**Kick-off memo: six-rotor kit aircraft**

Hobby flyers want a radio-controlled hexacopter that they can build at home and that lifts a small camera. We make model aircraft kits and plan 20,000 of these a year. We supply finished motors and electronics. The buyer does the rest with hand keys and a soldering iron.

**Flight**
- 550 mm between opposite rotor axes.
- Battery and payload together 1.2 kg, take-off mass up to 2.4 kg.
- Full thrust at least 1.75 times the weight at 2.4 kg.
- 12 minutes of hover at 1.6 kg, on the customer's three-cell 11.1 V, 5 Ah pack (about 400 g, T plug).
- It must hold its position and heading by itself outdoors.
- The pilot must be able to tell nose from tail at 50 m.

**Handling**
- At most 160 mm high, for the carrying case.
- It must survive a landing in which one corner briefly carries the whole 2.4 kg.
- After a crash, the owner must be able to replace a broken rotor support without soldering.
- It is used in dry weather, with strong sun and dust.

**Must fit**
- Motors mount on the trade's pattern: four M3 screws on crossed diagonals of 16 and 19 mm, so that owners can fit others.
- Radio gear uses three-pin plugs at 2.54 mm pitch.

**Money and means**
Aim for a works cost of 180 euros a kit, without battery and transmitter. Tooling money is tight: no tool may have more than one moving side core, and our tools fill no edge thinner than 0.6 mm.

---

**Thrust inside 550 mm**

Six axes on a 275 mm radius stand 275 mm apart, which caps the propeller. An 11 inch one is 279 mm across and would hit its neighbour. At 1.6 kg each rotor lifts 2.6 N. With a 10 inch disc the ideal power is 12 W a rotor, 72 W in all. At an overall efficiency of about 36 % that is 200 W, or 18 A. Using 80 % of the pack gives 4 Ah / 18 A = 13 minutes. An 8 inch propeller needs a quarter more power and falls to under 11 minutes. So I take 10 x 4.5 inch, with 21 mm between discs.

At 7,100 rpm and a thrust coefficient of 0.108, each propeller gives 1.225 x 118² x 0.254⁴ x 0.108 = 7.7 N, so 46 N in all against a weight of 23.5 N. It asks about 0.13 N m. A 920 rpm/V outrunner gives 0.0104 N m/A. Less 0.5 A of idle current, that is 0.12 N m lasting at 12 A and 0.15 N m peak at 15 A. Full throttle therefore lies above the lasting rating and is for seconds only. Hover at 2.4 kg takes about 0.07 N m. A smaller, faster motor would need six gear stages, which the cost aim rules out, so the propeller sits directly on the motor.

We buy the wound 22 x 12 mm stator, the magnets and two 3 x 8 x 4 mm bearings per motor. The base and the bell cap are turned from aluminium 6061, since they carry bearing seats and press fits. The steel ring is turned from tube, and its 1.1 mm wall carries the magnets' flux. The shaft is cold-headed stainless steel, hardened and ground. It slides through the inner rings, so the bell lifts out once an E-clip is off. Thrust pulls on that clip and passes through a shim and the lower bearing into the base.

Two flats drive the propeller and an M6 domed nut clamps it. The three clockwise rotors get left-hand threads, so that drag tightens every nut. At 0.8 N m the nut pulls about 600 N, which is 35 MPa in the stud's 4.7 mm relief.

**An arm that is also the landing leg**

A carbon tube would make a good arm, but it needs a motor mount, a root clamp and a foot, six times over. At 120,000 arms a year a moulding does all of that in one piece. I choose PA6 with 30 % glass. One tool makes all six arms: two are moulded in red for the nose and four in white.

The load case is 23.5 N under one foot, whose outer end is at radius 272. The root screws at radius 106 see 23.5 N x 166 mm = 3.9 N m. If the arm hung from one 1.6 mm plate, a strip 36 mm wide would be bent to over 250 MPa, and it would be limp. So each arm has two posts that stand on a second plate 37.5 mm lower. The moment becomes a pull and a push of 104 N in the planes of the plates, and the bay between them houses the electronics.

Outboard, the arm is a truss 10 mm deep. Counting only its two side rails, taken as no more than 2.2 mm thick each, the stress where the truss begins is 23.5 x 155 / 73 mm³ = 50 MPa. Moist glass-filled nylon bears about 100. A solid beam over the same length would weigh 46 g. The openings take out roughly half of that, about 140 g over six arms, which is more than I have in hand on mass.

The tool's halves form the truss, the posts and the foot from above and below, with draft. The one permitted side core pierces the foot. Brass M2.5 inserts, six an arm, let the owner undo the screws again and again.

**Plates that replace the wiring**

A star-shaped harness would need a solder joint and a sleeve at every branch. Instead the lower plate is a circuit board with 3 oz copper on both faces, one plane for each pole, and a pair of pads at each arm. The upper plate is the same FR4 without a circuit. It has slots for the straps and vents for air and cables. Both serve the cost aim.

The camera sits ahead of the pack. With no holder but the pack's it could fall on someone, so it has a strap of its own. This runs across the nose and takes a camera up to 60 mm wide. It has two slots of its own, since the slanting edges of the vents would let it slip. A hook-and-loop patch under the camera keeps it from sliding out.

Each 30 A speed controller hangs under its arm between radius 138 and 206, almost wholly in the propeller's wash, which starts at 148. One cable tie holds it and draws its heat spreader against the transistors. Its supply pair and signal lead pass between the arm's posts. Three 3.5 mm bullet plugs join it to the motor, whose leads drop through the truss.

The flight controller is taped to the middle of the lower plate, in a moulded ABS case with 2.54 mm pin headers at both ends. The receiver and a 5 V regulator lie beside it. The puck's and the regulator's six-way plugs have ribs, so each enters only its own port. The flight supply has no fuse, because one that opened would drop the aircraft. The T plug is the only switch.

**Keeping the compass away from the current**

Holding position takes a satellite receiver and a compass. The battery pads are 16 mm apart. Treated as long wires at 18 A, which errs high, they give 2e-7 x 18 x 0.016 / r². That is 64 µT at 30 mm, more than the earth's 50, so the compass can't live in the bay. At 108 mm it is 5 µT.

So the module rides on a mast at the tail: two 4 mm carbon rods in a moulded nylon foot, with a small cage of two FR4 plates and nylon spacers. The 160 mm height limit stops me from going much higher. The puck's shells are ASA, for the sun. Around the compass I use nylon, aluminium and stainless screws. Two pegs fix the module's direction.

**Building it, and changing an arm**

The motors go on the arms and the arms on the lower plate. Then the speed controllers and the battery lead are soldered, the electronics are taped down and plugged in, and the top plate closes the bay. The mast, the cage and the puck's plug follow. Propellers go on last, after set-up.

To change an arm, the owner pulls three bullet plugs, cuts the arm's ties and takes out six screws. The gap between the posts is open downward, so the arm slides outward and lifts off over its soldered leads. The motor moves to the new arm with four screws.

**Against the memo**

- Rotor axes: met, 550 mm.
- Battery and payload of 1.2 kg at 2.4 kg take-off: to be weighed. I estimate the bare aircraft at 1,185 g (arms 300, plates and screws 160, motors with propellers 410, speed controllers 165, other electronics 65, mast and ties 80, the camera's strap and patch 5), which leaves only 15 g in hand. They are under 2 % of an estimate, so the camera's holder must be weighed with the rest. The 160 g are short, too: the plates' FR4 alone is about 140 g and the lower one's copper up to 45 g. Unless other parts prove lighter, the plates must lose mass.
- Thrust: 1.96 times the weight by calculation, to be tested. It lasts only 5 s; at the plug's 60 A it is 38 / 23.5 = 1.6 times. I have still to ask whether 5 s is enough; a lasting 1.75 times needs a plug for 80 x (41.1 / 46)^1.5 = 68 A.
- Hover: 13 minutes by calculation, to be tested. At 2.4 kg expect about 7.
- Position and heading: to be tested. At 80 A the field at the compass could reach 22 µT for seconds. The earth's level part is only about 20 µT, so the pads must move closer together or the flight controller must correct the compass by throttle.
- Nose and tail at 50 m: two red arms mark the nose, to be tested.
- Height: met, 141 mm over the cage's screw heads.
- One-corner landing: met for a vertical load, at 50 MPa in the arm. A sideways landing is to be tested.
- Arm change without soldering: met. A tail arm also shares one screw with the mast.
- Home build: hand keys and a soldering iron don't fix the mast's glued rods, so the kit must bring adhesive.
- Motor pattern, T plug and radio plugs: met, with M3 holes on 16 and 19 mm diagonals and pins at 2.54 mm.
- Sun and dust: to be tested. The motors are open and only the bearings' shields keep dust out. The nylon of the arms, propellers and mast foot must be a UV-stabilised grade, which isn't specified yet.
- Tool limits: met for side cores, with one in the arm's tool. Missed for thin edges: the propeller's trailing edge is 0.6 mm high, but square to the blade, which slopes by up to 25°, that is 0.6 x cos 25° = 0.54 mm. It must become 0.7 mm high. The walls beside its hub's 1.8 mm dimples have 0.6 mm. Dimples of 2.2 mm would thin them to 0.4 mm. The gate is a 1 mm pin point, which fits the dimple's 1.5 mm floor.
- Cost: not costed. The parts must be priced before release. The single arm tool, the current-carrying plate and direct drive serve it.

Two more weak spots are held in check by the flight controller. Full throttle draws about 80 A through a plug rated at 60 A. The flight controller doesn't measure current, so it goes by time: after 5 s above the setting that draws 60 A from a full pack, it eases the throttle to that setting for half a minute, which leaves about 46 x (60 / 80)^(2/3) = 38 N. That setting is to be found on the bench, and whether the plug bears 80 A for 5 s is to be tested. And there is no stop button: the pilot disarms by radio and then pulls the plug. The receiver is set to stop its pulses if the radio link fails. After 1 s without them the flight controller lands and stops the rotors by itself, so that nobody reaches past turning propellers. This too is to be tested.

design.py (build123d, millimetres) builds the pieces and their assembly, and ends with product, the parts list, where each made piece names the folder of its shop programs. Its other words: bodies: what moves as one, the first standing still; joins: how the copies of a body hold; joints: a tree, each at 0 in the pose drawn; cables: drawn only; order: each copy with the way it comes from, and how far; show: about six seconds of the product at work; in_place: wound, tied or threaded where it sits; yearly: how many are made in a year; spec: the ratings, loads, sizes and flows of such a product; drives: what moves each axis; tools: tool points with their payload; balances: it walks, flies, swims or balances; tolerances: datums, sizes and fits that matter, by piece. Part 1 of 2:

FILE: design.py
"""Six-rotor aircraft on a 550 mm frame: six moulded truss arms between two circuit boards, with a satellite puck on a mast."""

import math
from functools import cache

from build123d import *


# Layout. Arms are counted anticlockwise from the first red one; hull coordinates have x toward the tail.
MOTOR_RADIUS = 275
ARM_ANGLES = (180, 240, 300, 0, 60, 120)
BLADE_ANGLES = (80, 151, 25, 82, 149, 36)
TAIL_ANGLE = 30
DRAFT, SHUT_OFF, ROOT_FILLET = 1, 3, 0.5  # shut-off is the draft where the mould's halves slide on each other

# Arm: x from the middle of the aircraft, z from the floor
ARM_TOP, POST_FOOT, TAB_UNDER, RAIL_UNDER, TRUSS_UNDER = 54, 16.5, 47.5, 44, 46
TAB_START, TAB_HALF, TAB_CORNER, TAB_FILLET = 81, 12.5, 5, 4
POST_START, POST_END, POST_HALF, GUSSET_RADIUS = 101, 110.5, 15.7, 22
WAIST_AT, WAIST_HALF = 190, 11.5
PAD_RADIUS, PAD_TOP, PAD_UNDER, RAMP = 19, 52.5, 48, (242, 258)
ARM_EDGE, KERB_GAP, KERB_H = 0.8, 0.5, 1.2
OPENING_START, OPENING_END, OPENING_HALF, OPENING_CORNER, ARCH_TOP = 88, 107, 7, 3, 38
TRUSS_START, TRUSS_END, FIRST_NODE, NODE_PITCH, NODES = 117, 251, 121, 29, 5
RAIL_TOP, RAIL_LOWER, SPINE, WEB, TRUSS_DRAFT, TRUSS_CORNER = 2.3, 3, 2.4, 1.8, 6, 1.1
FOOT_SOLE, FOOT_HEAD, FOOT_THICK = (257, 272), (254, 291), (4.2, 5.2)
FOOT_WINDOWS, FOOT_FRAME, FOOT_BLEND = ((6, 23), (29, 46)), 5.5, 1.8
PAD_HOLE, PAD_VENT, PAD_VENT_AT, PAD_POCKET_DEPTH = 8, (11, 7), 13, 2.5
INNER_SCREWS, OUTER_SCREWS = (86, 8.5), (106, 11.5)
INSERT_D, INSERT_LENGTH = 3.5, 4  # the hole for an M2.5 heat-set insert
CORE_PIN_D, CORE_PIN_DEPTH = 3, 16
MOTOR_SCREW_SPANS = (16, 19)  # the 16 x 19 mm M3 pattern of 22-size motors
M3_CLEAR, M25_CLEAR, COUNTERBORE_D, COUNTERBORE_DEPTH = 3.4, 2.9, 6, 2

# Centre plates
PLATE_T, LOBE_RADIUS, LOBE_HALF, LOBE_FLARE, HOLLOW_AT, HOLLOW_RADIUS = 1.6, 111, 15.5, 6, 79.5, 22
VENT_INNER, VENT_OUTER, VENT_HALVES, VENT_CORNERS = 48.5, 65, (11, 28), (14, 4)
STRAP_SLOT, STRAP_SLOTS = (21, 4.5), ((19.5, 20.5), (35, 17))
CURVED_SLOTS = ((55, 7.5, 18), (38.5, 6.5, 16))  # radius, width, half angle
ARM_PADS, BATTERY_PADS = (81.5, 8), (61, 8)
PLATE_TOP = ARM_TOP + PLATE_T

# Motor: z from the pad
MOTOR_D, BASE_T, BASE_CHANNEL, BASE_CHANNEL_DEPTH = 27, 4, 6.5, 2
BASE_WINDOW, BASE_WINDOW_AT, BASE_SHOULDER_D, BASE_TUBE_D, BASE_WAIST_D = 5, 9.5, 11.5, 9.96, 6.8
STATOR_D, STATOR_H, STATOR_BORE, STATOR_Z, TEETH = 22, 12, 10, 6.5, 12
STATOR_TOP = STATOR_Z + STATOR_H
YOKE_RADIUS, TOOTH_W, SHOE_RADIUS, SHOE_ANGLE, COIL_END = 6.3, 1.8, 10.1, 24, 1.8
BEARING_BORE, BEARING_D, BEARING_W = 3, 8, 4  # ball bearing 693
BEARING_SPLIT, RACE_D, BALL_D = 4.5, 3.8, 1.6
JOURNAL_D, BEARING_SEAT = BEARING_BORE - 0.01, BEARING_D - 0.008  # the shaft slides in the inner rings; the seat is the middle of M6
BEARING_ZS = (BASE_CHANNEL_DEPTH, STATOR_TOP - BEARING_W)
MAGNETS, MAGNET_W, MAGNET_PLAY, NOTCH_DEPTH, AIR_GAP = 14, 4.4, 0.1, 1.5, 0.25
RING_BORE, RING_Z, RING_TOP, RING_PRESS = 24.8, 4.5, 20, 0.05  # the ring's wall carries the magnets' flux
CAP_LOW, CAP_BORE, CAP_CEILING, CAP_RIM, CAP_TOP, CAP_TOP_D = STATOR_TOP - NOTCH_DEPTH, 23, 21, 23.2, 24.5, 25
VENTS, VENT_D, VENT_AT, SCALLOP_D, SCALLOP_AT, SCALLOP_FLOOR = 5, 5.5, 8.5, 9.5, 10.3, 22
STUD_D, STUD_FLATS, STUD_SEAT, STUD_RELIEF, STUD_THREAD, STUD_TOP = 8, 6.4, 6.5, (4.7, 1.5), 6, 39.5  # 8 mm seat with two flats, M6
SHAFT_HEAD_D, SHAFT_BOTTOM, SHAFT_TOP, SHAFT_HOLE_TOP, SHAFT_PRESS = 4, 0, 27.5, 29, 0.015
COLLAR_D, COLLAR_T = 5.4, 1  # the cap is pressed down onto the shaft's collar, which sets the bell's height
CLIP_GROOVE, CLIP_T = 2.3, 0.6  # DIN 6799 2.3
SHIM_D, SHIM_T, END_PLAY = 4, 0.3, 0.05  # the shim is chosen from 0.1 to 0.5 to leave this play
CLIP_Z = BASE_CHANNEL_DEPTH - SHIM_T - CLIP_T - END_PLAY
NUT_FLATS, NUT_HEX, NUT_H, NUT_DOME_D, NUT_TIP = 11, 4, 16, 10.8, 2.5
NUT_THREAD, NUT_DRILL = 10.5, 12  # the tap goes three pitches past the stud's end

# Propeller, 10 x 4.5 inch. Rows: radius, leading edge, trailing edge, their heights, thickness
HUB_D, HUB_H, HUB_PLAY, FLATS_PLAY = 13, 7.5, 0.1, 0.2
DIMPLE_AT, DIMPLE_D, DIMPLE_DEPTH = 4.8, 1.8, 0.7  # leaves 0.6 mm to the flats of the bore
BLADE_LAND = 0.6  # the trailing edge, as thin as this mould fills
BLADE = (
    (4.6, 3.6, -3.6, 4.0, 3.5, 4.6),
    (9, 5.0, -3.6, 5.0, 2.7, 4.2),
    (16, 7.2, -3.4, 6.1, 1.6, 3.3),
    (25, 9.6, -5.2, 6.7, 0.0, 2.8),
    (35, 11.2, -9.6, 6.8, -1.8, 2.5),
    (47, 12.4, -11.8, 6.7, -2.0, 2.3),
    (62, 13.0, -12.0, 6.4, -0.9, 2.1),
    (78, 13.0, -11.0, 6.1, 0.5, 1.9),
    (94, 12.0, -9.0, 5.8, 1.7, 1.6),
    (108, 9.8, -6.6, 5.5, 2.7, 1.5),
    (119, 6.8, -4.4, 5.1, 3.4, 1.3),
    (127, 3.6, -2.6, 4.8, 3.9, 1.2),
)

# Speed controller: origin in the middle of the board's underside
ESC_AT, ESC_BOARD, ESC_T = 174, (45, 23), 1.6  # the tie draws the spreader against the transistors
PHASE_PITCH, FET_XS, FET_SIZE = 7, (2, 11.5), (6, 5, 1)
SPREADER, SPREADER_T, SPREADER_CORNER, SPREADER_AT = (20, 18.5), 1.2, 2, sum(FET_XS) / 2
GAP_PAD, GAP_PAD_T, GAP_PAD_CORNER = [size + 1 for size in SPREADER], 1, 1  # it insulates the whole spreader from the board
CAPACITOR_D, CAPACITOR_LENGTH, CAPACITOR_PITCH = 8, 11.5, 3.5
SUPPLY_PADS, SUPPLY_HOLE, SIGNAL_PADS = (-19.5, 8.3), 2.0, (-20.5, 4.6)
SLEEVE_WALL = 0.4
SLEEVE = ((-36, 19, 8), (-24, 21, 8), (-22, 23, 8), (22, 23, 8), (24, 20.5, 6.5), (28, 19.5, 4.6))  # x, width and height inside
BULLET_D, SOCKET_D, SOCKET_LENGTH, SOCKET_FORK, BULLET_PIN, BULLET_BARREL = 3.5, 4.6, 12.5, 3, 7, 9  # 3.5 mm bullets
ESC_H = SLEEVE[2][2] + 2 * SLEEVE_WALL
ESC_Z = RAIL_UNDER - (ESC_H + ESC_T) / 2
TIE_AT, TIE_W, TIE_T, AERIAL_TIE_AT = 177, 2.5, 1, 135

# Flight controller: z from the underside of its case
FC_SIZE, FC_WALL, FC_SEAM, FC_CORNER = (46, 32, 19), 1.5, 6, 3
FC_BOARD, FC_BOARD_Z, FC_SCREW_AT, FC_BOSS_D = (41, 27), 4.4, 9.8, 4.6
SEAM_GAP = 0.3  # the halves close on the board, not on each other
FC_HEAD_ROOM, FC_HEAD_Z, FC_SCREW_CLEAR, FC_PILOT = 4.8, 2.9, 2.5, 1.8
PIN_PITCH, CHANNELS, PIN = 2.54, 8, 0.64  # servo plugs, three pins at 2.54 mm
HEADER_PADS_AT, HEADER_FACE, PORT = 12, 18, (22, 9)
PLUG, CONTACT_GRIP = (14, 2.4, 7.8), 0.02
KEY_W, KEY_H, KEY_PLAY = 1.2, 1.4, 0.3  # the rib on a six-way plug
TAPE, TAPE_T, TAPE_CORNER = (30, 20), 2, 2
RECEIVER_SIZE, RECEIVER_AT = (46, 26, 13), (1, -44)
REGULATOR_SIZE, REGULATOR_AT, REGULATOR_ANGLE = (32, 21, 8), 64, 60  # its end lies at the rim, beside the tail
LAMP_D, LAMP_PROUD, LAMP_AT, USB_SOCKET, USB_AT = 5, 4, 5.5, (5, 7.5, 2.5), -4  # Micro-USB B
FUSE_D, FUSE_LENGTH, FUSE_LEG, FUSE_ANGLE = 3.8, 9, 5, 125

# Mast and cage, in hull coordinates
MAST_AT, ROD_AT, ROD_D, ROD_PLAY = 77.5, 25, 4, 0.2
MAST_BAR_W, MAST_BAR_T, MAST_SOCKET_D, MAST_SOCKET_H, CLAMP_Z, CLAMP_WALL, CLAMP_RIB = 9, 4, 7.6, 15.5, 12.5, 4, 5.2
HEAD_D, HEAD_LENGTH = 6, 15
HEAD_BORE, HEAD_PLAY = 8, 0.1
CAGE_Z, CAGE_HOLES, CAGE_EDGE, CAGE_BULGE, CAGE_WINDOW = 122, (22.5, 26), 3.8, 1, 40
CAGE_NOTCH, CAGE_NOTCH_AT, CAGE_LIGHT_D, CAGE_LIGHTS = 6, (7.5, 20), 3.5, ((15, 17), (20, 12))
SPACER_D, SPACER_H = 6, 15
PUCK_D, PUCK_SEAM, PUCK_H, PUCK_WALL, PUCK_CABLE_D, PUCK_CABLE_Z, PUCK_TAPE_D = 46, 6, 9.5, 1.2, 3, 3.8, 36
BOOT_NECK, BOOT_D, BOOT_LENGTH = 4.2, 6, 5
MODULE_D, MODULE_T = 40, 2
PEG_D, PEG_AT, PEG_ANGLES, PEG_PLAY, PEG_DEPTH = 2.2, 19.6, (0, 160), 0.2, 1.4  # two pegs clock the compass to the airframe
STRAP_W, STRAP_T, STRAP_AT = 16, 1.2, -19
STRAP_LOOP = ((-13, 73), (-2, 82), (12, 83), (26, 74))
PATCH, PATCH_CORNER, PATCH_AT = (30, 58, 1.5), 1, (1, 7)
CAMERA_STRAP_AT, CAMERA_SLOT_AT = -39, 32.5  # its slots lie between the battery strap's and the vents
CAMERA_LOOP = ((-22, 82), (0, 96), (22, 82))
CAMERA_PATCH, CAMERA_PATCH_AT = (26, 12, 1.5), (-34, 0)
BATTERY_PLUG_AT, LOGGER_PLUG_AT = (44, 146, 57), (40, 128, 48)

LOW = (Align.CENTER, Align.CENTER, Align.MIN)
HIGH = (Align.CENTER, Align.CENTER, Align.MAX)
SIDES = (1, -1)


def polar(radius, angle):
    return radius * math.cos(math.radians(angle)), radius * math.sin(math.radians(angle))


def turned(point, angle):
    """A point turned about z."""
    c, s = polar(1, angle)
    return (point[0] * c - point[1] * s, point[0] * s + point[1] * c, *point[2:])


def lean(height, angle=DRAFT):
    return height * math.tan(math.radians(angle))


def rounded(corners, radii):
    """A polygon with a radius at each corner."""
    radii = radii if isinstance(radii, (list, tuple)) else [radii] * len(corners)
    face = Face(Wire.make_polygon(corners))
    for corner, radius in zip(corners, radii):
        if radius:
            face = face.fillet_2d(radius, [face.vertices().sort_by_distance((*corner, 0))[0]])
    return face if face.normal_at().Z > 0 else -face


def turning(points):
    """The half section of a round piece, from (radius, z) points."""
    return Face(Wire.make_polygon([(r, 0, z) for r, z in points]))


def drill_point(d):
    return d / 2 / math.tan(math.radians(59))


TOP_HOLES = [(x, s * y) for x, y in (INNER_SCREWS, OUTER_SCREWS) for s in SIDES]
POST_HOLES = TOP_HOLES[2:]
MOTOR_HOLES = [polar(MOTOR_SCREW_SPANS[k % 2] / 2, 45 + 90 * k) for k in range(4)]
SCREW_SEAT = PAD_UNDER + COUNTERBORE_DEPTH
NODE_XS = [FIRST_NODE + k * NODE_PITCH for k in range(NODES)]
ROOT_ARC = ((WAIST_AT - POST_START) ** 2 + (POST_HALF - WAIST_HALF) ** 2) / (2 * (POST_HALF - WAIST_HALF))
PAD_ARC = ((MOTOR_RADIUS - WAIST_AT) ** 2 + WAIST_HALF**2 - PAD_RADIUS**2) / (2 * (PAD_RADIUS - WAIST_HALF))


# ---------------------------------------------------------------- Arm


def arm_half(x):
    """Half the arm's width at its top: two arcs that meet at the waist."""
    radius = ROOT_ARC if x < WAIST_AT else PAD_ARC
    return WAIST_HALF + radius - math.sqrt(radius**2 - (x - WAIST_AT) ** 2)


def arm_flank(start, end, side, inset=0):
    return [Edge.make_three_point_arc(*[(x, side * (arm_half(x) - inset)) for x in (a, (a + b) / 2, b)]) for a, b in ((start, WAIST_AT), (WAIST_AT, end))]


def arm_plan():
    blend = WAIST_AT + (MOTOR_RADIUS - WAIST_AT) * PAD_ARC / (PAD_ARC + PAD_RADIUS)
    nose = Edge.make_three_point_arc((blend, arm_half(blend)), (MOTOR_RADIUS + PAD_RADIUS, 0), (blend, -arm_half(blend)))
    tab = [(POST_START, POST_HALF), (POST_START - 2, TAB_HALF), (TAB_START, TAB_HALF)]
    root = Wire.make_polygon(tab + [(x, -y) for x, y in reversed(tab)], close=False)
    face = Face(Wire([*root.edges(), *arm_flank(POST_START, blend, 1), *arm_flank(POST_START, blend, -1), nose]))
    face = face.fillet_2d(TAB_CORNER, face.vertices().group_by(Axis.X)[0])
    face = face.fillet_2d(2, [v for v in face.vertices() if POST_START - 2.1 < v.X < POST_START + 0.1])
    return face if face.normal_at().Z < 0 else -face


def arm_ridge(drop=0):
    """The line of the arm's top, seen from the side."""
    return [(TAB_START - 30, ARM_TOP - drop), (RAMP[0], ARM_TOP - drop), (RAMP[1], PAD_TOP - drop), (MOTOR_RADIUS + 50, PAD_TOP - drop)]


def arm_side():
    post = lean(RAIL_UNDER - POST_FOOT)
    under = [(MOTOR_RADIUS + 50, PAD_UNDER), (RAMP[1] + 4, PAD_UNDER), (RAMP[0], RAIL_UNDER), (POST_END, RAIL_UNDER), (POST_END - post, POST_FOOT)]
    under += [(POST_START + 0.5 + post, POST_FOOT), (POST_START + 0.5, TAB_UNDER), (TAB_START - 30, TAB_UNDER)]
    return Plane.XZ * rounded(arm_ridge() + under, [0, 60, 60, 0, 0, 30, 30, GUSSET_RADIUS, 0, 0, TAB_FILLET, 0])


def truss_cells():
    """The windows between spine, rails and 45 degree webs, on the +y side."""
    web, spine = WEB / math.sqrt(2), SPINE / 2
    rail = lambda x: arm_half(x) - RAIL_TOP

    def at_rail(x, way):
        y = rail(x)
        for _ in range(4):
            y = rail(x + way * y)
        return x + way * y, y

    cells = [[(TRUSS_START, web), (NODE_XS[0], web), at_rail(NODE_XS[0] - web, 1), (TRUSS_START, rail(TRUSS_START))]]
    cells += [[(x, web), at_rail(x - web, 1), at_rail(x + web, -1)] for x in NODE_XS[1:]]
    cells += [[(a + web + spine, spine), (b - web - spine, spine), at_rail(b - web, -1), at_rail(a + web, 1)] for a, b in zip(NODE_XS, NODE_XS[1:])]
    last = NODE_XS[-1] + web
    return cells + [[(last + spine, spine), (TRUSS_END, spine), (TRUSS_END, TRUSS_END - last)]]


def foot_edges(z):
    return [sole + (head - sole) * z / PAD_UNDER for sole, head in zip(FOOT_SOLE, FOOT_HEAD)]


@cache
def foot_windows():
    """What the mould's slide forms: two windows, tapered toward -y."""
    with BuildPart() as windows:
        for low, high in FOOT_WINDOWS:
            (a, b), (c, d) = foot_edges(low), foot_edges(high)
            face = rounded([(a + FOOT_FRAME, low), (b - FOOT_FRAME, low), (d - FOOT_FRAME - 1, high), (c + FOOT_FRAME, high)], 2)
            extrude(Plane.XZ.offset(-4) * face, 8, taper=DRAFT)
    return windows.part


@cache
def arm_blank():
    """The arm before the pockets that open upward and the foot's windows."""
    with BuildPart() as arm:
        extrude(Pos(0, 0, ARM_TOP) * arm_plan(), ARM_TOP - POST_FOOT + 1, taper=DRAFT)
        extrude(arm_side(), 30, both=True, mode=Mode.INTERSECT)
        sides = [f for f in arm.faces() if abs(f.normal_at().Z) < 0.1]
        fillet([e for f in sides for e in f.edges() if e.bounding_box().min.Z > PAD_TOP - 0.1], ARM_EDGE)

        # A kerb stands along the top plate's edge
        start, end = LOBE_RADIUS + KERB_GAP, TRUSS_START - KERB_GAP
        with BuildSketch(Plane.XY.offset(ARM_TOP)):
            with Locations(((start + end) / 2, 0)):
                RectangleRounded(end - start, 2 * (arm_half(end) - ARM_EDGE - 0.2), 0.8)
        extrude(amount=KERB_H, taper=TRUSS_DRAFT)

        # Channel between the rails
        start, end = POST_END + 0.3, RAMP[1] - 4
        ends = [Edge.make_line(*[(x, s * (arm_half(x) - RAIL_LOWER)) for s in SIDES]) for x in (start, end)]
        channel = Face(Wire([*arm_flank(start, end, 1, RAIL_LOWER), *arm_flank(start, end, -1, RAIL_LOWER), *ends]))
        channel = channel if channel.normal_at().Z > 0 else -channel
        depth = TRUSS_UNDER - POST_FOOT + 1
        mouth = Face(channel.outer_wire().offset_2d(lean(depth), Kind.INTERSECTION))
        extrude(Pos(0, 0, TRUSS_UNDER - depth) * mouth, depth, dir=(0, 0, 1), taper=DRAFT, mode=Mode.SUBTRACT)
        with BuildSketch(Plane.XY.offset(TRUSS_UNDER - 1)):
            with Locations(((start + TRUSS_START) / 2 - 0.5, 0)):
                RectangleRounded(3.4, 2 * OPENING_HALF + 6, 1.2)
        extrude(amount=ARM_TOP + KERB_H - TRUSS_UNDER - 2, taper=DRAFT, mode=Mode.SUBTRACT)

        # The root tab is cored from below
        with BuildSketch(Plane.XY.offset(TAB_UNDER - 1)):
            with Locations(((TAB_START + OPENING_START) / 2, 0)):
                RectangleRounded(2.6, 2 * INNER_SCREWS[1] - 7, 1)
            with Locations(*[((OPENING_START + POST_START) / 2, s * (OPENING_HALF + TAB_HALF) / 2) for s in SIDES]):
                RectangleRounded(POST_START - OPENING_START - 4, 1.8, 0.7)
        extrude(amount=ARM_TOP - TAB_UNDER - 1.5, taper=DRAFT, mode=Mode.SUBTRACT)

        # The gap between the posts, and the arch that the leads pass under
        gap, low = OPENING_HALF + 0.2, POST_FOOT - 1
        foot = gap + lean(TAB_UNDER - low)
        arch = gap + lean(TAB_UNDER - ARCH_TOP)
        extrude(Plane.YZ.offset(OPENING_END - 2) * rounded([(-foot, low), (foot, low), (arch, ARCH_TOP), (-arch, ARCH_TOP)], [0, 0, 6, 6]), 8, mode=Mode.SUBTRACT)
        with BuildSketch(Plane.XY.offset(low)):
            with Locations((OPENING_END - 10 + foot - gap + 0.2, 0)):
                RectangleRounded(20, 2 * foot, OPENING_CORNER)
        extrude(amount=TAB_UNDER - low, taper=DRAFT, mode=Mode.SUBTRACT)

        # Seats for the lower inserts, cored on into the posts
        with Locations(*[(x, y, POST_FOOT) for x, y in POST_HOLES]):
            Cylinder(INSERT_D / 2, INSERT_LENGTH, align=LOW, mode=Mode.SUBTRACT)
            Cone(CORE_PIN_D / 2, CORE_PIN_D / 2 - lean(CORE_PIN_DEPTH), CORE_PIN_DEPTH, align=LOW, mode=Mode.SUBTRACT)

        # Foot
        for z, thick in zip((0, PAD_UNDER + 0.5), FOOT_THICK):
            with BuildSketch(Plane.XY.offset(z)):
                a, b = foot_edges(z)
                with Locations(((a + b) / 2, 0)):
                    RectangleRounded(b - a, thick, 1.2)
        loft()
        fillet([e for e in arm.edges(Select.NEW) if e.center().Z > FOOT_WINDOWS[1][0]], FOOT_BLEND)
        fillet(arm.edges().group_by(Axis.Z)[0], 1)

        # The motor screws' heads are sunk into the pad
        with Locations(*[(MOTOR_RADIUS + x, y, SCREW_SEAT) for x, y in MOTOR_HOLES]):
            depth = COUNTERBORE_DEPTH + FOOT_BLEND
            Cone(COUNTERBORE_D / 2, COUNTERBORE_D / 2 - lean(depth), depth, align=HIGH, mode=Mode.SUBTRACT)
    return arm.part


@cache
def arm_pockets():
    """All that the mould's upper half forms in the arm."""
    top = Plane.XY.offset(ARM_TOP)
    with BuildPart() as pockets:
        for cell in truss_cells():
            for s in SIDES:
                extrude(top * -rounded([(x, s * y) for x, y in cell], TRUSS_CORNER), ARM_TOP - TRUSS_UNDER + 0.5, taper=TRUSS_DRAFT)
        with BuildSketch(top):
            with Locations(((OPENING_START + OPENING_END) / 2, 0)):
                RectangleRounded(OPENING_END - OPENING_START, 2 * OPENING_HALF, OPENING_CORNER)
        extrude(amount=TAB_UNDER - ARM_TOP - 0.5, taper=DRAFT)

        # Insert seats
        with Locations(*[(x, y, ARM_TOP) for x, y in TOP_HOLES]):
            Cylinder(INSERT_D / 2, INSERT_LENGTH, align=HIGH)
        for k, (x, y) in enumerate(TOP_HOLES):
            depth = ARM_TOP - TAB_UNDER + 0.5 if k < 2 else CORE_PIN_DEPTH
            with Locations((x, y, ARM_TOP)):
                Cone(CORE_PIN_D / 2 - lean(depth), CORE_PIN_D / 2, depth, align=HIGH)

        # Motor pad: shaft hole, screw holes, vents and lightening pockets
        with BuildSketch(top):
            with Locations((MOTOR_RADIUS, 0)):
                Circle(PAD_HOLE / 2)
        extrude(amount=FOOT_WINDOWS[1][1] - ARM_TOP - 0.5, taper=SHUT_OFF)
        with BuildSketch(top):
            with Locations((MOTOR_RADIUS, 0)):
                with Locations(*MOTOR_HOLES):
                    Circle(M3_CLEAR / 2 + 0.1)
        extrude(amount=SCREW_SEAT - ARM_TOP, taper=DRAFT)
        with BuildSketch(top):
            with Locations((MOTOR_RADIUS, 0)):
                with Locations((0, PAD_VENT_AT), (0, -PAD_VENT_AT)):
                    SlotOverall(*PAD_VENT)
        extrude(amount=PAD_UNDER - ARM_TOP, taper=DRAFT)
        floor = ARM_TOP - PAD_TOP + PAD_POCKET_DEPTH
        for s in SIDES:
            a, b = TRUSS_END + 2.5, MOTOR_RADIUS - 8.5
            cell = [(a, SPINE / 2), (b - 5, SPINE / 2), (b, arm_half(b) - RAIL_TOP), (a, arm_half(a) - RAIL_TOP)]
            extrude(top * -rounded([(x, s * y) for x, y in cell], 1.5), floor, taper=TRUSS_DRAFT)
        with BuildSketch(top):
            SlotArc(Edge.make_circle(PAD_RADIUS - 5, Plane((MOTOR_RADIUS, 0, 0)), -24, 24), 4.5)
            with Locations(*[(MOTOR_RADIUS + s * (PAD_HOLE + 0.4), 0) for s in SIDES]):
                SlotOverall(6, 3.6, rotation=90)
        extrude(amount=-floor, taper=TRUSS_DRAFT)
    return pockets.part


def make_arm():
    blank, pockets, windows = arm_blank(), arm_pockets(), foot_windows()
    with BuildPart() as arm:
        add(blank)
        add(pockets, mode=Mode.SUBTRACT)
        add(windows, mode=Mode.SUBTRACT)
    return arm.part


# ---------------------------------------------------------------- Centre plates, in hull coordinates

LOBES = [angle - TAIL_ANGLE for angle in ARM_ANGLES]


def plate_outline():
    c, s = polar(1, 30)
    run = (LOBE_RADIUS * c + LOBE_HALF * s - HOLLOW_AT) / (c - lean(s, LOBE_FLARE))
    neck = (LOBE_RADIUS - run, LOBE_HALF + lean(run, LOBE_FLARE))
    lobe = [(neck[0], -neck[1]), (LOBE_RADIUS, -LOBE_HALF), (LOBE_RADIUS, LOBE_HALF), neck]
    return rounded([turned(p, angle) for angle in LOBES for p in lobe], [HOLLOW_RADIUS, 1, 1, HOLLOW_RADIUS] * 6)


def plate_holes(holes):
    return [turned(hole, angle) for angle in LOBES for hole in holes]


def make_top_plate():
    with BuildPart() as plate:
        with BuildSketch():
            add(plate_outline())
            inner, outer = VENT_HALVES
            vent = rounded([(VENT_INNER, inner), (VENT_INNER, -inner), (VENT_OUTER, -outer), (VENT_OUTER, outer)], [r for r in VENT_CORNERS for _ in SIDES])
            with PolarLocations(0, 6):
                add(vent, mode=Mode.SUBTRACT)
            with Locations(*[(a * x, b * y) for x, y in STRAP_SLOTS for a in SIDES for b in SIDES]):
                RectangleRounded(*STRAP_SLOT, 1.5, rotation=90, mode=Mode.SUBTRACT)
            with Locations(*[(CAMERA_STRAP_AT, s * CAMERA_SLOT_AT) for s in SIDES]):
                RectangleRounded(*STRAP_SLOT, 1.5, mode=Mode.SUBTRACT)
            with Locations(*plate_holes(TOP_HOLES)):
                Circle(M25_CLEAR / 2, mode=Mode.SUBTRACT)
        extrude(amount=PLATE_T)
    return plate.part


def make_bottom_plate():
    with BuildPart() as plate:
        with BuildSketch():
            add(plate_outline())
            for radius, width, half in CURVED_SLOTS:
                for angle in range(60, 360, 60):
                    SlotArc(Edge.make_circle(radius, Plane.XY, angle - half, angle + half), width, mode=Mode.SUBTRACT)
            with Locations(*plate_holes(POST_HOLES)):
                Circle(M25_CLEAR / 2, mode=Mode.SUBTRACT)
        extrude(amount=PLATE_T)
    return plate.part


# ---------------------------------------------------------------- Motor, z = 0 on the pad

LEAD_IN = 0.3


def base_section():
    rim, shoulder, tube, seat, waist, c = MOTOR_D / 2, BASE_SHOULDER_D / 2, BASE_TUBE_D / 2, BEARING_SEAT / 2, BASE_WAIST_D / 2, LEAD_IN
    outside = [(rim - 0.8, 0), (rim, 0.8), (rim, BASE_T), (shoulder, BASE_T), (shoulder, STATOR_Z), (tube, STATOR_Z), (tube, STATOR_TOP - c), (tube - c, STATOR_TOP)]
    low, high = BEARING_ZS[0] + BEARING_W, BEARING_ZS[1]
    return outside + [(seat + c, STATOR_TOP), (seat, STATOR_TOP - c), (seat, high), (waist, high), (waist, low), (seat, low), (seat, BEARING_ZS[0]), (seat + c, BEARING_ZS[0] - c), (seat + c, 0)]


def make_motor_base():
    with BuildPart() as base:
        revolve(turning(base_section()))
        with PolarLocations(0, 2, angular_range=180):
            Box(MOTOR_D + 2, BASE_CHANNEL, BASE_CHANNEL_DEPTH, align=LOW, mode=Mode.SUBTRACT)
        with BuildSketch():
            with PolarLocations(BASE_WINDOW_AT, 3, -90, 270):
                Circle(BASE_WINDOW / 2)
            # The leads leave toward the middle of the aircraft
            SlotCenterPoint((-MOTOR_D / 2, 0), (-BASE_WINDOW_AT, 0), BASE_CHANNEL)
            with Locations(*MOTOR_HOLES):
                Circle(3 / 2)
        extrude(amount=BASE_T, mode=Mode.SUBTRACT)
    return base.part


def make_stator_core():
    with BuildPart() as core:
        with BuildSketch(Plane.XY.offset(STATOR_Z)):
            Circle(STATOR_D / 2)
            Circle(SHOE_RADIUS, mode=Mode.SUBTRACT)
            with PolarLocations(STATOR_D / 2, TEETH, 180 / TEETH):
                Rectangle(3, math.radians(360 / TEETH - SHOE_ANGLE) * STATOR_D / 2, mode=Mode.SUBTRACT)
            with PolarLocations((YOKE_RADIUS + SHOE_RADIUS) / 2, TEETH):
                Rectangle(SHOE_RADIUS - YOKE_RADIUS + 0.6, TOOTH_W)
            Circle(YOKE_RADIUS)
            Circle(STATOR_BORE / 2, mode=Mode.SUBTRACT)
        extrude(amount=STATOR_H)
    return core.part


def make_stator_winding():
    inner, outer = YOKE_RADIUS + 0.2, SHOE_RADIUS - 0.5
    with BuildPart() as coil:
        for radius, end in ((inner, COIL_END - 0.4), (outer, COIL_END)):
            width = 2 * lean(radius, 180 / TEETH) - 0.3
            with BuildSketch(Plane.YZ.offset(radius)):
                RectangleRounded(width, STATOR_H + 2 * end, width / 2 - 0.3)
        loft()
        Box(STATOR_D, TOOTH_W, STATOR_H, mode=Mode.SUBTRACT)
    with BuildPart() as winding:
        with Locations((0, 0, STATOR_Z + STATOR_H / 2)), PolarLocations(0, TEETH):
            add(coil.part)
        # The wires that link the coils into three phases
        revolve(turning([(inner - 0.5, STATOR_Z - 1), (inner + 0.5, STATOR_Z - 1), (inner + 0.5, STATOR_Z - 0.3), (inner - 0.5, STATOR_Z - 0.3)]))
    return winding.part


def cap_section():
    rim, spigot, stud, thread = MOTOR_D / 2, (RING_BORE + RING_PRESS) / 2, STUD_D / 2 - 0.02, STUD_THREAD / 2
    low, seat, hole, c = CAP_LOW, CAP_TOP + STUD_SEAT, (SHAFT_HEAD_D - SHAFT_PRESS) / 2, LEAD_IN
    neck, relief = STUD_RELIEF[0] / 2, seat + STUD_RELIEF[1]
    outside = [(spigot - c, low), (spigot, low + c), (spigot, RING_TOP), (rim, RING_TOP), (rim, CAP_RIM), (CAP_TOP_D / 2, CAP_TOP), (stud, CAP_TOP), (stud, seat - c), (stud - c, seat)]
    outside += [(neck, seat), (neck, relief), (thread, relief), (thread, STUD_TOP - 0.7), (thread - 0.7, STUD_TOP), (0, STUD_TOP)]
    return outside + [(0, SHAFT_HOLE_TOP + drill_point(2 * hole)), (hole, SHAFT_HOLE_TOP), (hole, CAP_CEILING + c), (hole + c, CAP_CEILING), (CAP_BORE / 2, CAP_CEILING), (CAP_BORE / 2, low)]


def make_bell_cap():
    with BuildPart() as cap:
        revolve(turning(cap_section()))
        with Locations((0, 0, CAP_CEILING)), PolarLocations(VENT_AT, VENTS):
            Cylinder(VENT_D / 2, CAP_TOP - CAP_CEILING, align=LOW, mode=Mode.SUBTRACT)
        with Locations((0, 0, SCALLOP_FLOOR)), PolarLocations(SCALLOP_AT, VENTS):
            Cylinder(SCALLOP_D / 2, CAP_TOP - SCALLOP_FLOOR, align=LOW, mode=Mode.SUBTRACT)
        # Notches in the spigot space the magnets
        with Locations((0, 0, CAP_LOW)), PolarLocations(RING_BORE / 2, MAGNETS):
            Box(4, MAGNET_W + MAGNET_PLAY, NOTCH_DEPTH, align=LOW, mode=Mode.SUBTRACT)
        # Two flats drive the propeller
        with Locations(*[(s * (STUD_FLATS / 2 + 1), 0, CAP_TOP) for s in SIDES]):
            Box(2, STUD_D, STUD_SEAT, align=LOW, mode=Mode.SUBTRACT)
    return cap.part


def make_rotor_ring():
    with BuildPart() as ring:
        with Locations((0, 0, RING_Z)):
            Cylinder(MOTOR_D / 2, RING_TOP - RING_Z, align=LOW)
            Cylinder(RING_BORE / 2, RING_TOP - RING_Z, align=LOW, mode=Mode.SUBTRACT)
    return ring.part


def make_magnet():
    inner, outer = STATOR_D / 2 + AIR_GAP, RING_BORE / 2 - 0.03
    with BuildPart() as magnet:
        with BuildSketch(Plane.XY.offset(STATOR_Z)):
            Circle(outer)
            Circle(inner, mode=Mode.SUBTRACT)
            with Locations((outer, 0)):
                Rectangle(outer, MAGNET_W, mode=Mode.INTERSECT)
        extrude(amount=STATOR_H)
    return magnet.part


def shaft_section():
    journal, head, groove, c = JOURNAL_D / 2, SHAFT_HEAD_D / 2, CLIP_GROOVE / 2, LEAD_IN
    low = [(0, SHAFT_BOTTOM), (journal - c, SHAFT_BOTTOM), (journal, SHAFT_BOTTOM + c), (journal, CLIP_Z), (groove, CLIP_Z), (groove, CLIP_Z + CLIP_T + 0.05), (journal, CLIP_Z + CLIP_T + 0.05)]
    collar = [(head, STATOR_TOP), (COLLAR_D / 2, CAP_CEILING - COLLAR_T), (COLLAR_D / 2, CAP_CEILING), (head, CAP_CEILING)]
    return low + [(journal, STATOR_TOP), *collar, (head, SHAFT_TOP - c), (head - c, SHAFT_TOP), (0, SHAFT_TOP)]


def make_motor_shaft():
    with BuildPart() as shaft:
        revolve(turning(shaft_section()))
    return shaft.part


def nut_dome():
    """Radius of the dome's flank, and the point where it meets the round tip."""
    foot, rise = NUT_DOME_D / 2, NUT_H - NUT_TIP - NUT_HEX
    flank = (rise**2 + foot**2 - NUT_TIP**2) / (2 * (foot - NUT_TIP))
    share = flank / (flank - NUT_TIP)
    return flank, (foot - flank + (flank - foot) * share, NUT_HEX + rise * share)


def make_propeller_nut():
    flank, blend = nut_dome()
    core = STUD_THREAD - 1
    with BuildPart() as nut:
        with BuildSketch():
            RegularPolygon(NUT_FLATS / 2, 6, major_radius=False)
        extrude(amount=NUT_HEX)
        with BuildSketch(Plane.XZ):
            with BuildLine():
                Polyline((0, NUT_H), (0, NUT_HEX), (NUT_DOME_D / 2, NUT_HEX))
                RadiusArc((NUT_DOME_D / 2, NUT_HEX), blend, -flank)
                RadiusArc(blend, (0, NUT_H), -NUT_TIP)
            make_face()
        revolve()
        hole = [(0, 0), (STUD_THREAD / 2, 0), (STUD_THREAD / 2, NUT_THREAD), (core / 2, NUT_THREAD), (core / 2, NUT_DRILL), (0, NUT_DRILL + drill_point(core))]
        revolve(turning(hole), mode=Mode.SUBTRACT)
    return nut.part


# ---------------------------------------------------------------- Propeller, z = 0 under the hub

CHORD_STEPS = (0, 0.01, 0.05, 0.15, 0.3, 0.5, 0.75, 1)


def blade_line(row, side, hand):
    """Points across a blade from its leading edge: the upper face (side 1), the lower (-1) or the camber line (0)."""
    radius, lead, trail, lead_z, trail_z, thick = row
    camber = 0.04 * (lead - trail) * min(radius / 35, 1)
    points = []
    for t in CHORD_STEPS:
        belly = 2.969 * math.sqrt(t) - 1.26 * t - 3.516 * t**2 + 2.843 * t**3 - 1.036 * t**4  # the NACA four-digit thickness, with its round nose
        z = lead_z + (trail_z - lead_z) * t + 4 * camber * t * (1 - t) + side * (thick * belly + BLADE_LAND * t**2) / 2
        points.append(Vector(radius, hand * (lead + (trail - lead) * t), z))
    return points


def blade_curve(points):
    return Edge.make_spline(points, parameters=[t**0.55 for t in CHORD_STEPS])


def propeller_hub():
    rim, end = HUB_D / 2, HUB_D / 2 - lean(HUB_H / 2)
    with BuildPart() as hub:
        revolve(turning([(0, 0), (end, 0), (rim, HUB_H / 2), (end, HUB_H), (0, HUB_H)]))
        with BuildSketch():
            Circle((STUD_D + HUB_PLAY) / 2)
            Rectangle(STUD_FLATS + FLATS_PLAY, HUB_D, mode=Mode.INTERSECT)
        extrude(amount=HUB_H, mode=Mode.SUBTRACT)
        # One dimple keeps the gate's stub clear of the nut, the other keeps the balance
        with Locations((0, 0, HUB_H)), PolarLocations(DIMPLE_AT, 2):
            Cone(DIMPLE_D / 2 - lean(DIMPLE_DEPTH, 10), DIMPLE_D / 2, DIMPLE_DEPTH, align=HIGH, mode=Mode.SUBTRACT)
    return hub.part


def propeller(hand):
    """hand 1 turns anticlockwise seen from above, -1 clockwise."""
    sections = []
    for row in BLADE:
        upper, lower = blade_line(row, 1, hand), blade_line(row, -1, hand)
        sections.append(Face(Wire([blade_curve(upper), Edge.make_line(upper[-1], lower[-1]), blade_curve(lower)])))
    with BuildPart() as blade:
        loft(sections)
    hub = propeller_hub()
    with BuildPart() as prop:
        add(hub)
        with PolarLocations(0, 2):
            add(blade.part)
    return prop.part


def make_propeller_ccw():
    return propeller(1)


def make_propeller_cw():
    return propeller(-1)


# ---------------------------------------------------------------- Speed controller

PHASE_YS = (-PHASE_PITCH, 0, PHASE_PITCH)
SOCKET_X = ESC_BOARD[0] / 2 - SOCKET_FORK


def slab(length, width, height, corner):
    with BuildPart() as piece:
        with BuildSketch():
            RectangleRounded(length, width, corner)
        extrude(amount=height)
    return piece.part


def tube(outer, bore, height):
    with BuildPart() as piece:
        Cylinder(outer / 2, height, align=LOW)
        if bore:
            Cylinder(bore / 2, height, align=LOW, mode=Mode.SUBTRACT)
    return piece.part


def make_esc_board():
    with BuildPart() as board:
        with BuildSketch():
            RectangleRounded(*ESC_BOARD, 1.5)
            with Locations(*[(SUPPLY_PADS[0], s * SUPPLY_PADS[1]) for s in SIDES]):
                Circle(SUPPLY_HOLE / 2, mode=Mode.SUBTRACT)
        extrude(amount=ESC_T)
    return board.part


def make_mosfet():
    with BuildPart() as fet:
        Box(*FET_SIZE, align=HIGH)
    return fet.part


def make_gap_pad():
    return slab(*GAP_PAD, GAP_PAD_T, GAP_PAD_CORNER)


def make_heat_spreader():
    return slab(*SPREADER, SPREADER_T, SPREADER_CORNER)


def make_capacitor():
    """Lies along -x off the board's end, with its two legs on the board's top."""
    with BuildPart() as capacitor:
        with BuildSketch(Plane.YZ.offset(-1)):
            Circle(CAPACITOR_D / 2)
        extrude(amount=-CAPACITOR_LENGTH)
        fillet(capacitor.edges().filter_by(GeomType.CIRCLE), 0.6)
        with BuildSketch(Plane.YZ.offset(-1)):
            with Locations(*[(s * CAPACITOR_PITCH / 2, ESC_T / 2 + 0.3) for s in SIDES]):
                Rectangle(0.6, 0.6)
        extrude(amount=4.5)
    return capacitor.part


def make_bullet_socket():
    with BuildPart() as socket:
        with BuildSketch(Plane.YZ):
            Circle(SOCKET_D / 2)
        extrude(amount=SOCKET_LENGTH)
        with BuildSketch(Plane.YZ.offset(SOCKET_LENGTH)):
            Circle(BULLET_D / 2)
        extrude(amount=-BULLET_PIN - 0.5, mode=Mode.SUBTRACT)
        Box(2 * SOCKET_FORK, SOCKET_D, ESC_T, mode=Mode.SUBTRACT)
    return socket.part


def make_bullet_plug():
    with BuildPart() as plug:
        with BuildSketch(Plane.YZ):
            Circle(SOCKET_D / 2)
        extrude(amount=BULLET_BARREL)
        chamfer(plug.edges().sort_by(Axis.X)[-1], 1)
        with BuildSketch(Plane.YZ):
            Circle((BULLET_D + CONTACT_GRIP) / 2)
        extrude(amount=-BULLET_PIN)
    return plug.part


def make_esc_sleeve():
    with BuildPart() as sleeve:
        for wall, mode in ((SLEEVE_WALL, Mode.ADD), (0, Mode.SUBTRACT)):
            for x, width, height in SLEEVE:
                with BuildSketch(Plane.YZ.offset(x)):
                    RectangleRounded(width + 2 * wall, height + 2 * wall, 2.1 + wall)
            loft(ruled=True, mode=mode)
    return sleeve.part


def cable_tie(corners, radii, head):
    """A band drawn tight round a section in the y-z plane, with its head under the point given."""
    inside = rounded(corners, radii)
    band = Face(inside.outer_wire().offset_2d(TIE_T), [inside.outer_wire()])
    with BuildPart() as tie:
        extrude(Plane.YZ * band, TIE_W / 2, both=True)
        with Locations((0, head[0], head[1] - TIE_T / 2)):
            Box(TIE_W + 2, 4.5, 3.5, align=HIGH)
    return tie.part


def make_cable_tie():
    arm, esc, low = arm_half(TIE_AT - TIE_W / 2), SLEEVE[2][1] / 2 + SLEEVE_WALL, RAIL_UNDER - ESC_H
    half = [(esc, low), (esc, RAIL_UNDER - 2), (arm, ARM_TOP)]
    return cable_tie(half + [(-y, z) for y, z in reversed(half)], [2.5, 0, ARM_EDGE, ARM_EDGE, 0, 2.5], (esc - 3, low))


def make_aerial_tie():
    outer = -arm_half(AERIAL_TIE_AT - TIE_W / 2)
    inner = outer + RAIL_LOWER + 0.5
    return cable_tie([(outer, RAIL_UNDER), (inner, RAIL_UNDER), (inner, ARM_TOP), (outer, ARM_TOP)], 0.1, (outer + 1.5, RAIL_UNDER))


# ---------------------------------------------------------------- Flight controller, receiver and regulator

FC_RIM = FC_SEAM - SEAM_GAP
FC_SCREWS = [(0, s * FC_SCREW_AT) for s in SIDES]
CHANNEL_YS = [(k - (CHANNELS - 1) / 2) * PIN_PITCH for k in range(CHANNELS)]


def case_room(height):
    """The inside of a half of the case, with its open rim on z = 0 and its floor above."""
    with BuildPart() as room:
        with BuildSketch():
            RectangleRounded(FC_SIZE[0] - 2 * FC_WALL, FC_SIZE[1] - 2 * FC_WALL, FC_CORNER - FC_WALL)
        extrude(amount=height - FC_WALL, taper=DRAFT)
        fillet(room.edges().group_by(Axis.Z)[-1], ROOT_FILLET)
    return room.part


def case_shell(height):
    room = case_room(height)
    with BuildPart() as shell:
        with BuildSketch():
            RectangleRounded(*FC_SIZE[:2], FC_CORNER)
        extrude(amount=height, taper=DRAFT)
        fillet(shell.edges().group_by(Axis.Z)[-1], 1.5)
        add(room, mode=Mode.SUBTRACT)
    return shell.part


def port_outline():
    half, high = PORT[0] / 2, PORT[1]
    y, slot, top = CHANNEL_YS[-1], KEY_W / 2 + KEY_PLAY, (PORT[1] + PLUG[2]) / 2 + KEY_H + KEY_PLAY
    keyway = [(y + slot + lean(top - high, SHUT_OFF), high), (y + slot, top), (y - slot, top), (y - slot - lean(top - high, SHUT_OFF), high)]
    return Plane.YZ * rounded([(-half - lean(high, SHUT_OFF), 0), (half + lean(high, SHUT_OFF), 0), (half, high), *keyway, (-half, high)], [0, 0, 0.5, 0, 0, 0, 0, 0.8])


def make_controller_base():
    shell = Pos(0, 0, FC_RIM) * Rot(180, 0, 0) * case_shell(FC_RIM)
    post = FC_BOARD_Z - FC_WALL
    with BuildPart() as base:
        add(shell)
        # Two bosses and four posts carry the board
        with Locations(*[(x, y, FC_WALL) for x, y in FC_SCREWS]):
            Cone(FC_HEAD_ROOM / 2 + 1.1, FC_HEAD_ROOM / 2 + 1.1 - lean(post), post, align=LOW)
        with Locations((0, 0, FC_WALL)), GridLocations(FC_BOARD[0] - 4, FC_BOARD[1] - 3, 2, 2):
            Cone(1, 1 - lean(post), post, align=LOW)
        with Locations(*FC_SCREWS):
            Cone(FC_HEAD_ROOM / 2, FC_HEAD_ROOM / 2 - lean(FC_HEAD_Z), FC_HEAD_Z, align=LOW, mode=Mode.SUBTRACT)
            Cylinder(FC_SCREW_CLEAR / 2, FC_BOARD_Z, align=LOW, mode=Mode.SUBTRACT)
    return base.part


def make_controller_cover():
    """z = 0 at the seam."""
    height = FC_SIZE[2] - FC_SEAM
    shell, boss = case_shell(height), height - FC_WALL
    with BuildPart() as cover:
        add(shell)
        with Locations(*FC_SCREWS):
            Cone(FC_BOSS_D / 2, FC_BOSS_D / 2 + lean(boss, 0.6), boss, align=LOW)
            Cone(FC_PILOT / 2, FC_PILOT / 2 - lean(boss, 0.5), boss, align=LOW, mode=Mode.SUBTRACT)
        for s in SIDES:
            extrude(Pos(s * FC_SIZE[0] / 2, 0, 0) * port_outline(), 3, both=True, mode=Mode.SUBTRACT)
    return cover.part


def make_controller_board():
    with BuildPart() as board:
        with BuildSketch():
            RectangleRounded(*FC_BOARD, 1.5)
            with Locations(*FC_SCREWS):
                Circle(FC_SCREW_CLEAR / 2, mode=Mode.SUBTRACT)
        extrude(amount=FC_SEAM - FC_BOARD_Z)
    return board.part


def servo_pins(x, z, count, size=PIN):
    """Three rows of square pins that start at x."""
    with BuildPart() as pins:
        with BuildSketch(Plane.YZ.offset(x)):
            with Locations((0, z)), GridLocations(PIN_PITCH, PIN_PITCH, count, 3):
                Rectangle(size, size)
        extrude(amount=5)
    return pins.part


def make_servo_header():
    """Stands on the controller's board; z = 0 on the board."""
    pins = servo_pins(HEADER_FACE, PORT[1] / 2, CHANNELS)
    with BuildPart() as header:
        with Locations((HEADER_FACE, 0, 0)):
            Box(HEADER_FACE - HEADER_PADS_AT + 1, CHANNELS * PIN_PITCH + 0.6, PORT[1] - 0.4, align=(Align.MAX, Align.CENTER, Align.MIN))
        add(pins)
    return header.part


def make_servo_plug():
    pins = servo_pins(0, 0, 1, PIN - CONTACT_GRIP)
    with BuildPart() as plug:
        Box(*PLUG, align=(Align.MIN, Align.CENTER, Align.CENTER))
        add(pins, mode=Mode.SUBTRACT)
    return plug.part


def six_way_plug(side):
    """Covers the last two channels of a header. Its rib lets it into one port only, one way up."""
    pins = servo_pins(0, 0, 2, PIN - CONTACT_GRIP)
    with BuildPart() as plug:
        Box(PLUG[0], PLUG[1] + PIN_PITCH, PLUG[2], align=(Align.MIN, Align.CENTER, Align.CENTER))
        with Locations((0.5, side * PIN_PITCH / 2, PLUG[2] / 2)):
            Box(PLUG[0] - 0.5, KEY_W, KEY_H, align=(Align.MIN, Align.CENTER, Align.MIN))
        add(pins, mode=Mode.SUBTRACT)
    return plug.part


def make_gnss_plug():
    return six_way_plug(-1)


def make_regulator_plug():
    return six_way_plug(1)


def make_receiver():
    length, width, height = RECEIVER_SIZE
    case, pins = slab(length, width, height, 2), servo_pins(length / 2 - 5, height / 2, CHANNELS)
    with BuildPart() as receiver:
        add(case)
        chamfer(receiver.edges().group_by(Axis.Z)[-1], 0.8)
        with Locations((length / 2, 0, height / 2)):
            Box(10, PORT[0] - 1, PORT[1] - 0.6, mode=Mode.SUBTRACT)
        add(pins)
    return receiver.part


def make_regulator():
    """The status lamp and the USB socket are in its +x end."""
    length, _, height = REGULATOR_SIZE
    case = slab(*REGULATOR_SIZE, 2)
    with BuildPart() as regulator:
        add(case)
        chamfer(regulator.edges().group_by(Axis.Z)[-1], 1)
        with BuildSketch(Plane.YZ.offset(length / 2)):
            with Locations((LAMP_AT, height / 2)):
                Circle(LAMP_D / 2)
        extrude(amount=LAMP_PROUD)
        fillet(regulator.edges().sort_by(Axis.X)[-1], LAMP_D / 2 - 0.3)
        with Locations((length / 2, USB_AT, height / 2)):
            Box(*USB_SOCKET, align=(Align.MAX, Align.CENTER, Align.CENTER), mode=Mode.SUBTRACT)
    return regulator.part

def make_logger_fuse():
    """Lies along +x on the bottom plate, with one leg on the solder of an arm's pad."""
    with BuildPart() as fuse:
        with BuildSketch(Plane.YZ.offset(FUSE_LEG)):
            with Locations((0, FUSE_D / 2)):
                Circle(FUSE_D / 2)
        extrude(amount=FUSE_LENGTH)
        with BuildSketch(Plane.YZ):
            with Locations((0, FUSE_D / 2)):
                Circle(0.3)
        extrude(amount=FUSE_LEG)
    return fuse.part


def make_foam_tape():
    return slab(*TAPE, TAPE_T, TAPE_CORNER)


# ---------------------------------------------------------------- Mast, cage and puck; x = y = 0 on the mast's axis

MAST_SCREWS = [(x - MAST_AT, s * y) for s in SIDES for x, y in [turned((INNER_SCREWS[0], -INNER_SCREWS[1]), TAIL_ANGLE)]]
RODS = [(0, s * ROD_AT) for s in SIDES]
CAGE_CORNERS = [(a * CAGE_HOLES[0], b * CAGE_HOLES[1]) for a, b in ((1, 1), (-1, 1), (-1, -1), (1, -1))]
PEGS = [polar(PEG_AT, angle) for angle in PEG_ANGLES]
ROD_Z = PLATE_TOP + MAST_BAR_T
HEAD_Z = CAGE_Z - PLATE_T - HEAD_LENGTH
ROD_LENGTH = HEAD_Z + HEAD_BORE - 0.3 - ROD_Z
CLAMP_FACE = ROD_AT + ROD_D / 2 + CLAMP_WALL


def mast_foot_moulding():
    with BuildPart() as foot:
        with BuildSketch():
            with Locations((MAST_SCREWS[0][0] / 2, 0)):
                RectangleRounded(MAST_BAR_W, 2 * MAST_SCREWS[0][1] + MAST_BAR_W - 1, MAST_BAR_W / 2 - 1)
        extrude(amount=MAST_BAR_T, taper=DRAFT)
        with Locations(*[(x, y, MAST_BAR_T) for x, y in RODS]):
            Cone(MAST_SOCKET_D / 2, MAST_SOCKET_D / 2 - lean(MAST_SOCKET_H - MAST_BAR_T), MAST_SOCKET_H - MAST_BAR_T, align=LOW)
        # Ribs take the clamp screws
        for s in SIDES:
            for z in (MAST_BAR_T, MAST_SOCKET_H):
                with BuildSketch(Plane.XY.offset(z)):
                    with Locations((0, s * (CLAMP_FACE - CLAMP_WALL / 2))):
                        taper = 2 * lean(z - MAST_BAR_T)
                        RectangleRounded(CLAMP_RIB - taper, CLAMP_WALL - taper, 0.8)
            loft()
        with Locations(*[(x, y, MAST_BAR_T) for x, y in RODS]):
            Cone((ROD_D + ROD_PLAY) / 2, (ROD_D + ROD_PLAY) / 2 + lean(MAST_SOCKET_H - MAST_BAR_T, 0.5), MAST_SOCKET_H - MAST_BAR_T, align=LOW, mode=Mode.SUBTRACT)
        with Locations(*MAST_SCREWS):
            Cylinder(M25_CLEAR / 2, MAST_BAR_T, align=LOW, mode=Mode.SUBTRACT)
    return foot.part


def make_mast_foot():
    moulding = mast_foot_moulding()
    with BuildPart() as foot:
        add(moulding)
        # M2 holes for the set screws that hold the rods while their adhesive cures
        for s in SIDES:
            with Locations((0, s * (ROD_AT + CLAMP_FACE) / 2, CLAMP_Z)):
                Cylinder(1, CLAMP_FACE - ROD_AT, rotation=(90, 0, 0), mode=Mode.SUBTRACT)
    return foot.part


def make_mast_rod():
    with BuildPart() as rod:
        Cylinder(ROD_D / 2, ROD_LENGTH, align=LOW)
        chamfer(rod.edges().filter_by(GeomType.CIRCLE), LEAD_IN)
    return rod.part


def make_rod_head():
    outer, bore, c = HEAD_D / 2, (ROD_D + HEAD_PLAY) / 2, LEAD_IN
    with BuildPart() as head:
        cone = HEAD_BORE + drill_point(2 * bore - 3)
        revolve(turning([(bore, 0), (outer - c, 0), (outer, c), (outer, HEAD_LENGTH), (1.5, HEAD_LENGTH), (1.5, cone), (bore, HEAD_BORE)]))
    return head.part


def cage_outline():
    x, y = (v + CAGE_EDGE for v in CAGE_HOLES)
    corners = [(x + CAGE_BULGE, 0), (x, y), (-x, y), (-x - CAGE_BULGE, 0), (-x, -y), (x, -y)]
    return rounded(corners, [200, CAGE_EDGE, CAGE_EDGE] * 2)


def make_cage_top():
    with BuildPart() as plate:
        with BuildSketch():
            add(cage_outline())
            Circle(CAGE_WINDOW / 2, mode=Mode.SUBTRACT)
            with Locations(*CAGE_CORNERS):
                Circle(3.2 / 2, mode=Mode.SUBTRACT)
        extrude(amount=PLATE_T)
    return plate.part


def make_cage_floor():
    with BuildPart() as plate:
        with BuildSketch():
            add(cage_outline())
            x, y = CAGE_NOTCH_AT
            for a in SIDES:
                for b in SIDES:
                    SlotCenterPoint((a * x, b * (y + 10)), (a * x, b * y), CAGE_NOTCH, mode=Mode.SUBTRACT)
            with Locations(*[(a * x, b * y) for x, y in CAGE_LIGHTS for a in SIDES for b in SIDES]):
                Circle(CAGE_LIGHT_D / 2, mode=Mode.SUBTRACT)
            with Locations(*PEGS):
                Circle((PEG_D + PEG_PLAY) / 2, mode=Mode.SUBTRACT)
            with Locations(*CAGE_CORNERS, *RODS):
                Circle(3.2 / 2, mode=Mode.SUBTRACT)
        extrude(amount=PLATE_T)
    return plate.part


def puck_notch():
    half = BOOT_NECK / 2
    top, low = PUCK_SEAM, PUCK_CABLE_Z - half - 0.05
    return Plane.YZ.offset(-PUCK_D / 2) * rounded([(-half, low), (half, low), (half + lean(top - low, SHUT_OFF), top), (-half - lean(top - low, SHUT_OFF), top)], [2, 2, 0, 0])


def make_puck_base():
    rim, inner = PUCK_D / 2, PUCK_D / 2 - PUCK_WALL
    with BuildPart() as base:
        revolve(turning([(0, 0), (rim - lean(PUCK_SEAM), 0), (rim, PUCK_SEAM), (inner, PUCK_SEAM), (inner - lean(PUCK_SEAM - PUCK_WALL), PUCK_WALL), (0, PUCK_WALL)]))
        fillet(base.edges().filter_by(GeomType.CIRCLE).group_by(Axis.Z)[1], ROOT_FILLET)
        fillet(base.edges().group_by(Axis.Z)[0], 1.5)
        extrude(puck_notch(), 3, both=True, mode=Mode.SUBTRACT)
        # The pegs reach up into the module and down into the cage's floor
        down = TAPE_T + PEG_DEPTH
        with Locations(*[(x, y, PUCK_WALL) for x, y in PEGS]):
            Cone(PEG_D / 2, PEG_D / 2 - lean(MODULE_T), MODULE_T, align=LOW)
        with Locations(*PEGS):
            Cone(PEG_D / 2 - lean(down, 0.5), PEG_D / 2, down, align=HIGH)
    return base.part


def make_puck_lid():
    """z = 0 at the seam."""
    rim, inner, height = PUCK_D / 2, PUCK_D / 2 - PUCK_WALL - 0.15, PUCK_H - PUCK_SEAM
    with BuildPart() as lid:
        revolve(turning([(0, height), (rim - lean(height), height), (rim, 0), (inner, 0), (inner, -0.8), (inner - 0.9, -0.8), (inner - 1, height - PUCK_WALL), (0, height - PUCK_WALL)]))
        fillet(lid.edges().filter_by(GeomType.CIRCLE).group_by(Axis.Z)[-2], ROOT_FILLET)
        fillet(lid.edges().filter_by(GeomType.CIRCLE).group_by(Axis.Z)[-1], 2.5)
        with Locations((-rim, 0, 0)):
            Box(6, BOOT_NECK + 1, 1, align=HIGH, mode=Mode.SUBTRACT)
    return lid.part


def make_gnss_module():
    """A round board with its patch aerial on top"""
    with BuildPart() as module:
        Cylinder(MODULE_D / 2, MODULE_T, align=LOW)
        with Locations(*PEGS):
            Cylinder((PEG_D + PEG_PLAY) / 2, MODULE_T, align=LOW, mode=Mode.SUBTRACT)
        with BuildSketch(Plane.XY.offset(MODULE_T)):
            RectangleRounded(25, 25, 2)
        extrude(amount=4)
    return module.part


def make_puck_boot():
    """The cable's strain relief, along z from the puck's outer wall."""
    bore, neck = PUCK_CABLE_D / 2, BOOT_NECK / 2
    with BuildPart() as boot:
        revolve(turning([(bore, -PUCK_WALL), (neck, -PUCK_WALL), (neck, 0), (BOOT_D / 2, 0), (neck, BOOT_LENGTH), (bore, BOOT_LENGTH)]))
    return boot.part


def make_puck_tape():
    return tube(PUCK_TAPE_D, 0, TAPE_T)


# ---------------------------------------------------------------- Battery strap, patch and plugs


def plate_strap(near, far, loop):
    """Runs under the top plate, up through two openings and over the place of what it holds."""
    with BuildLine() as inside:
        Polyline((near, PLATE_TOP), (near, ARM_TOP), (far, ARM_TOP), (far, PLATE_TOP))
        Spline((near, PLATE_TOP), *loop, (far, PLATE_TOP), tangents=((0, 1), (0, -1)))
    with BuildPart() as strap:
        with BuildSketch(Plane.XZ):
            add(Face(inside.wire().offset_2d(STRAP_T)))
            add(Face(inside.wire()), mode=Mode.SUBTRACT)
        extrude(amount=STRAP_W / 2, both=True)
    return strap.part


def make_battery_strap():
    return plate_strap(-STRAP_SLOTS[0][0] + STRAP_SLOT[1] / 2, STRAP_SLOTS[1][0] - STRAP_SLOT[1] / 2, STRAP_LOOP)


def make_camera_strap():
    half = CAMERA_SLOT_AT - STRAP_SLOT[1] / 2
    return plate_strap(-half, half, CAMERA_LOOP)


def make_battery_patch():
    return slab(*PATCH, PATCH_CORNER)
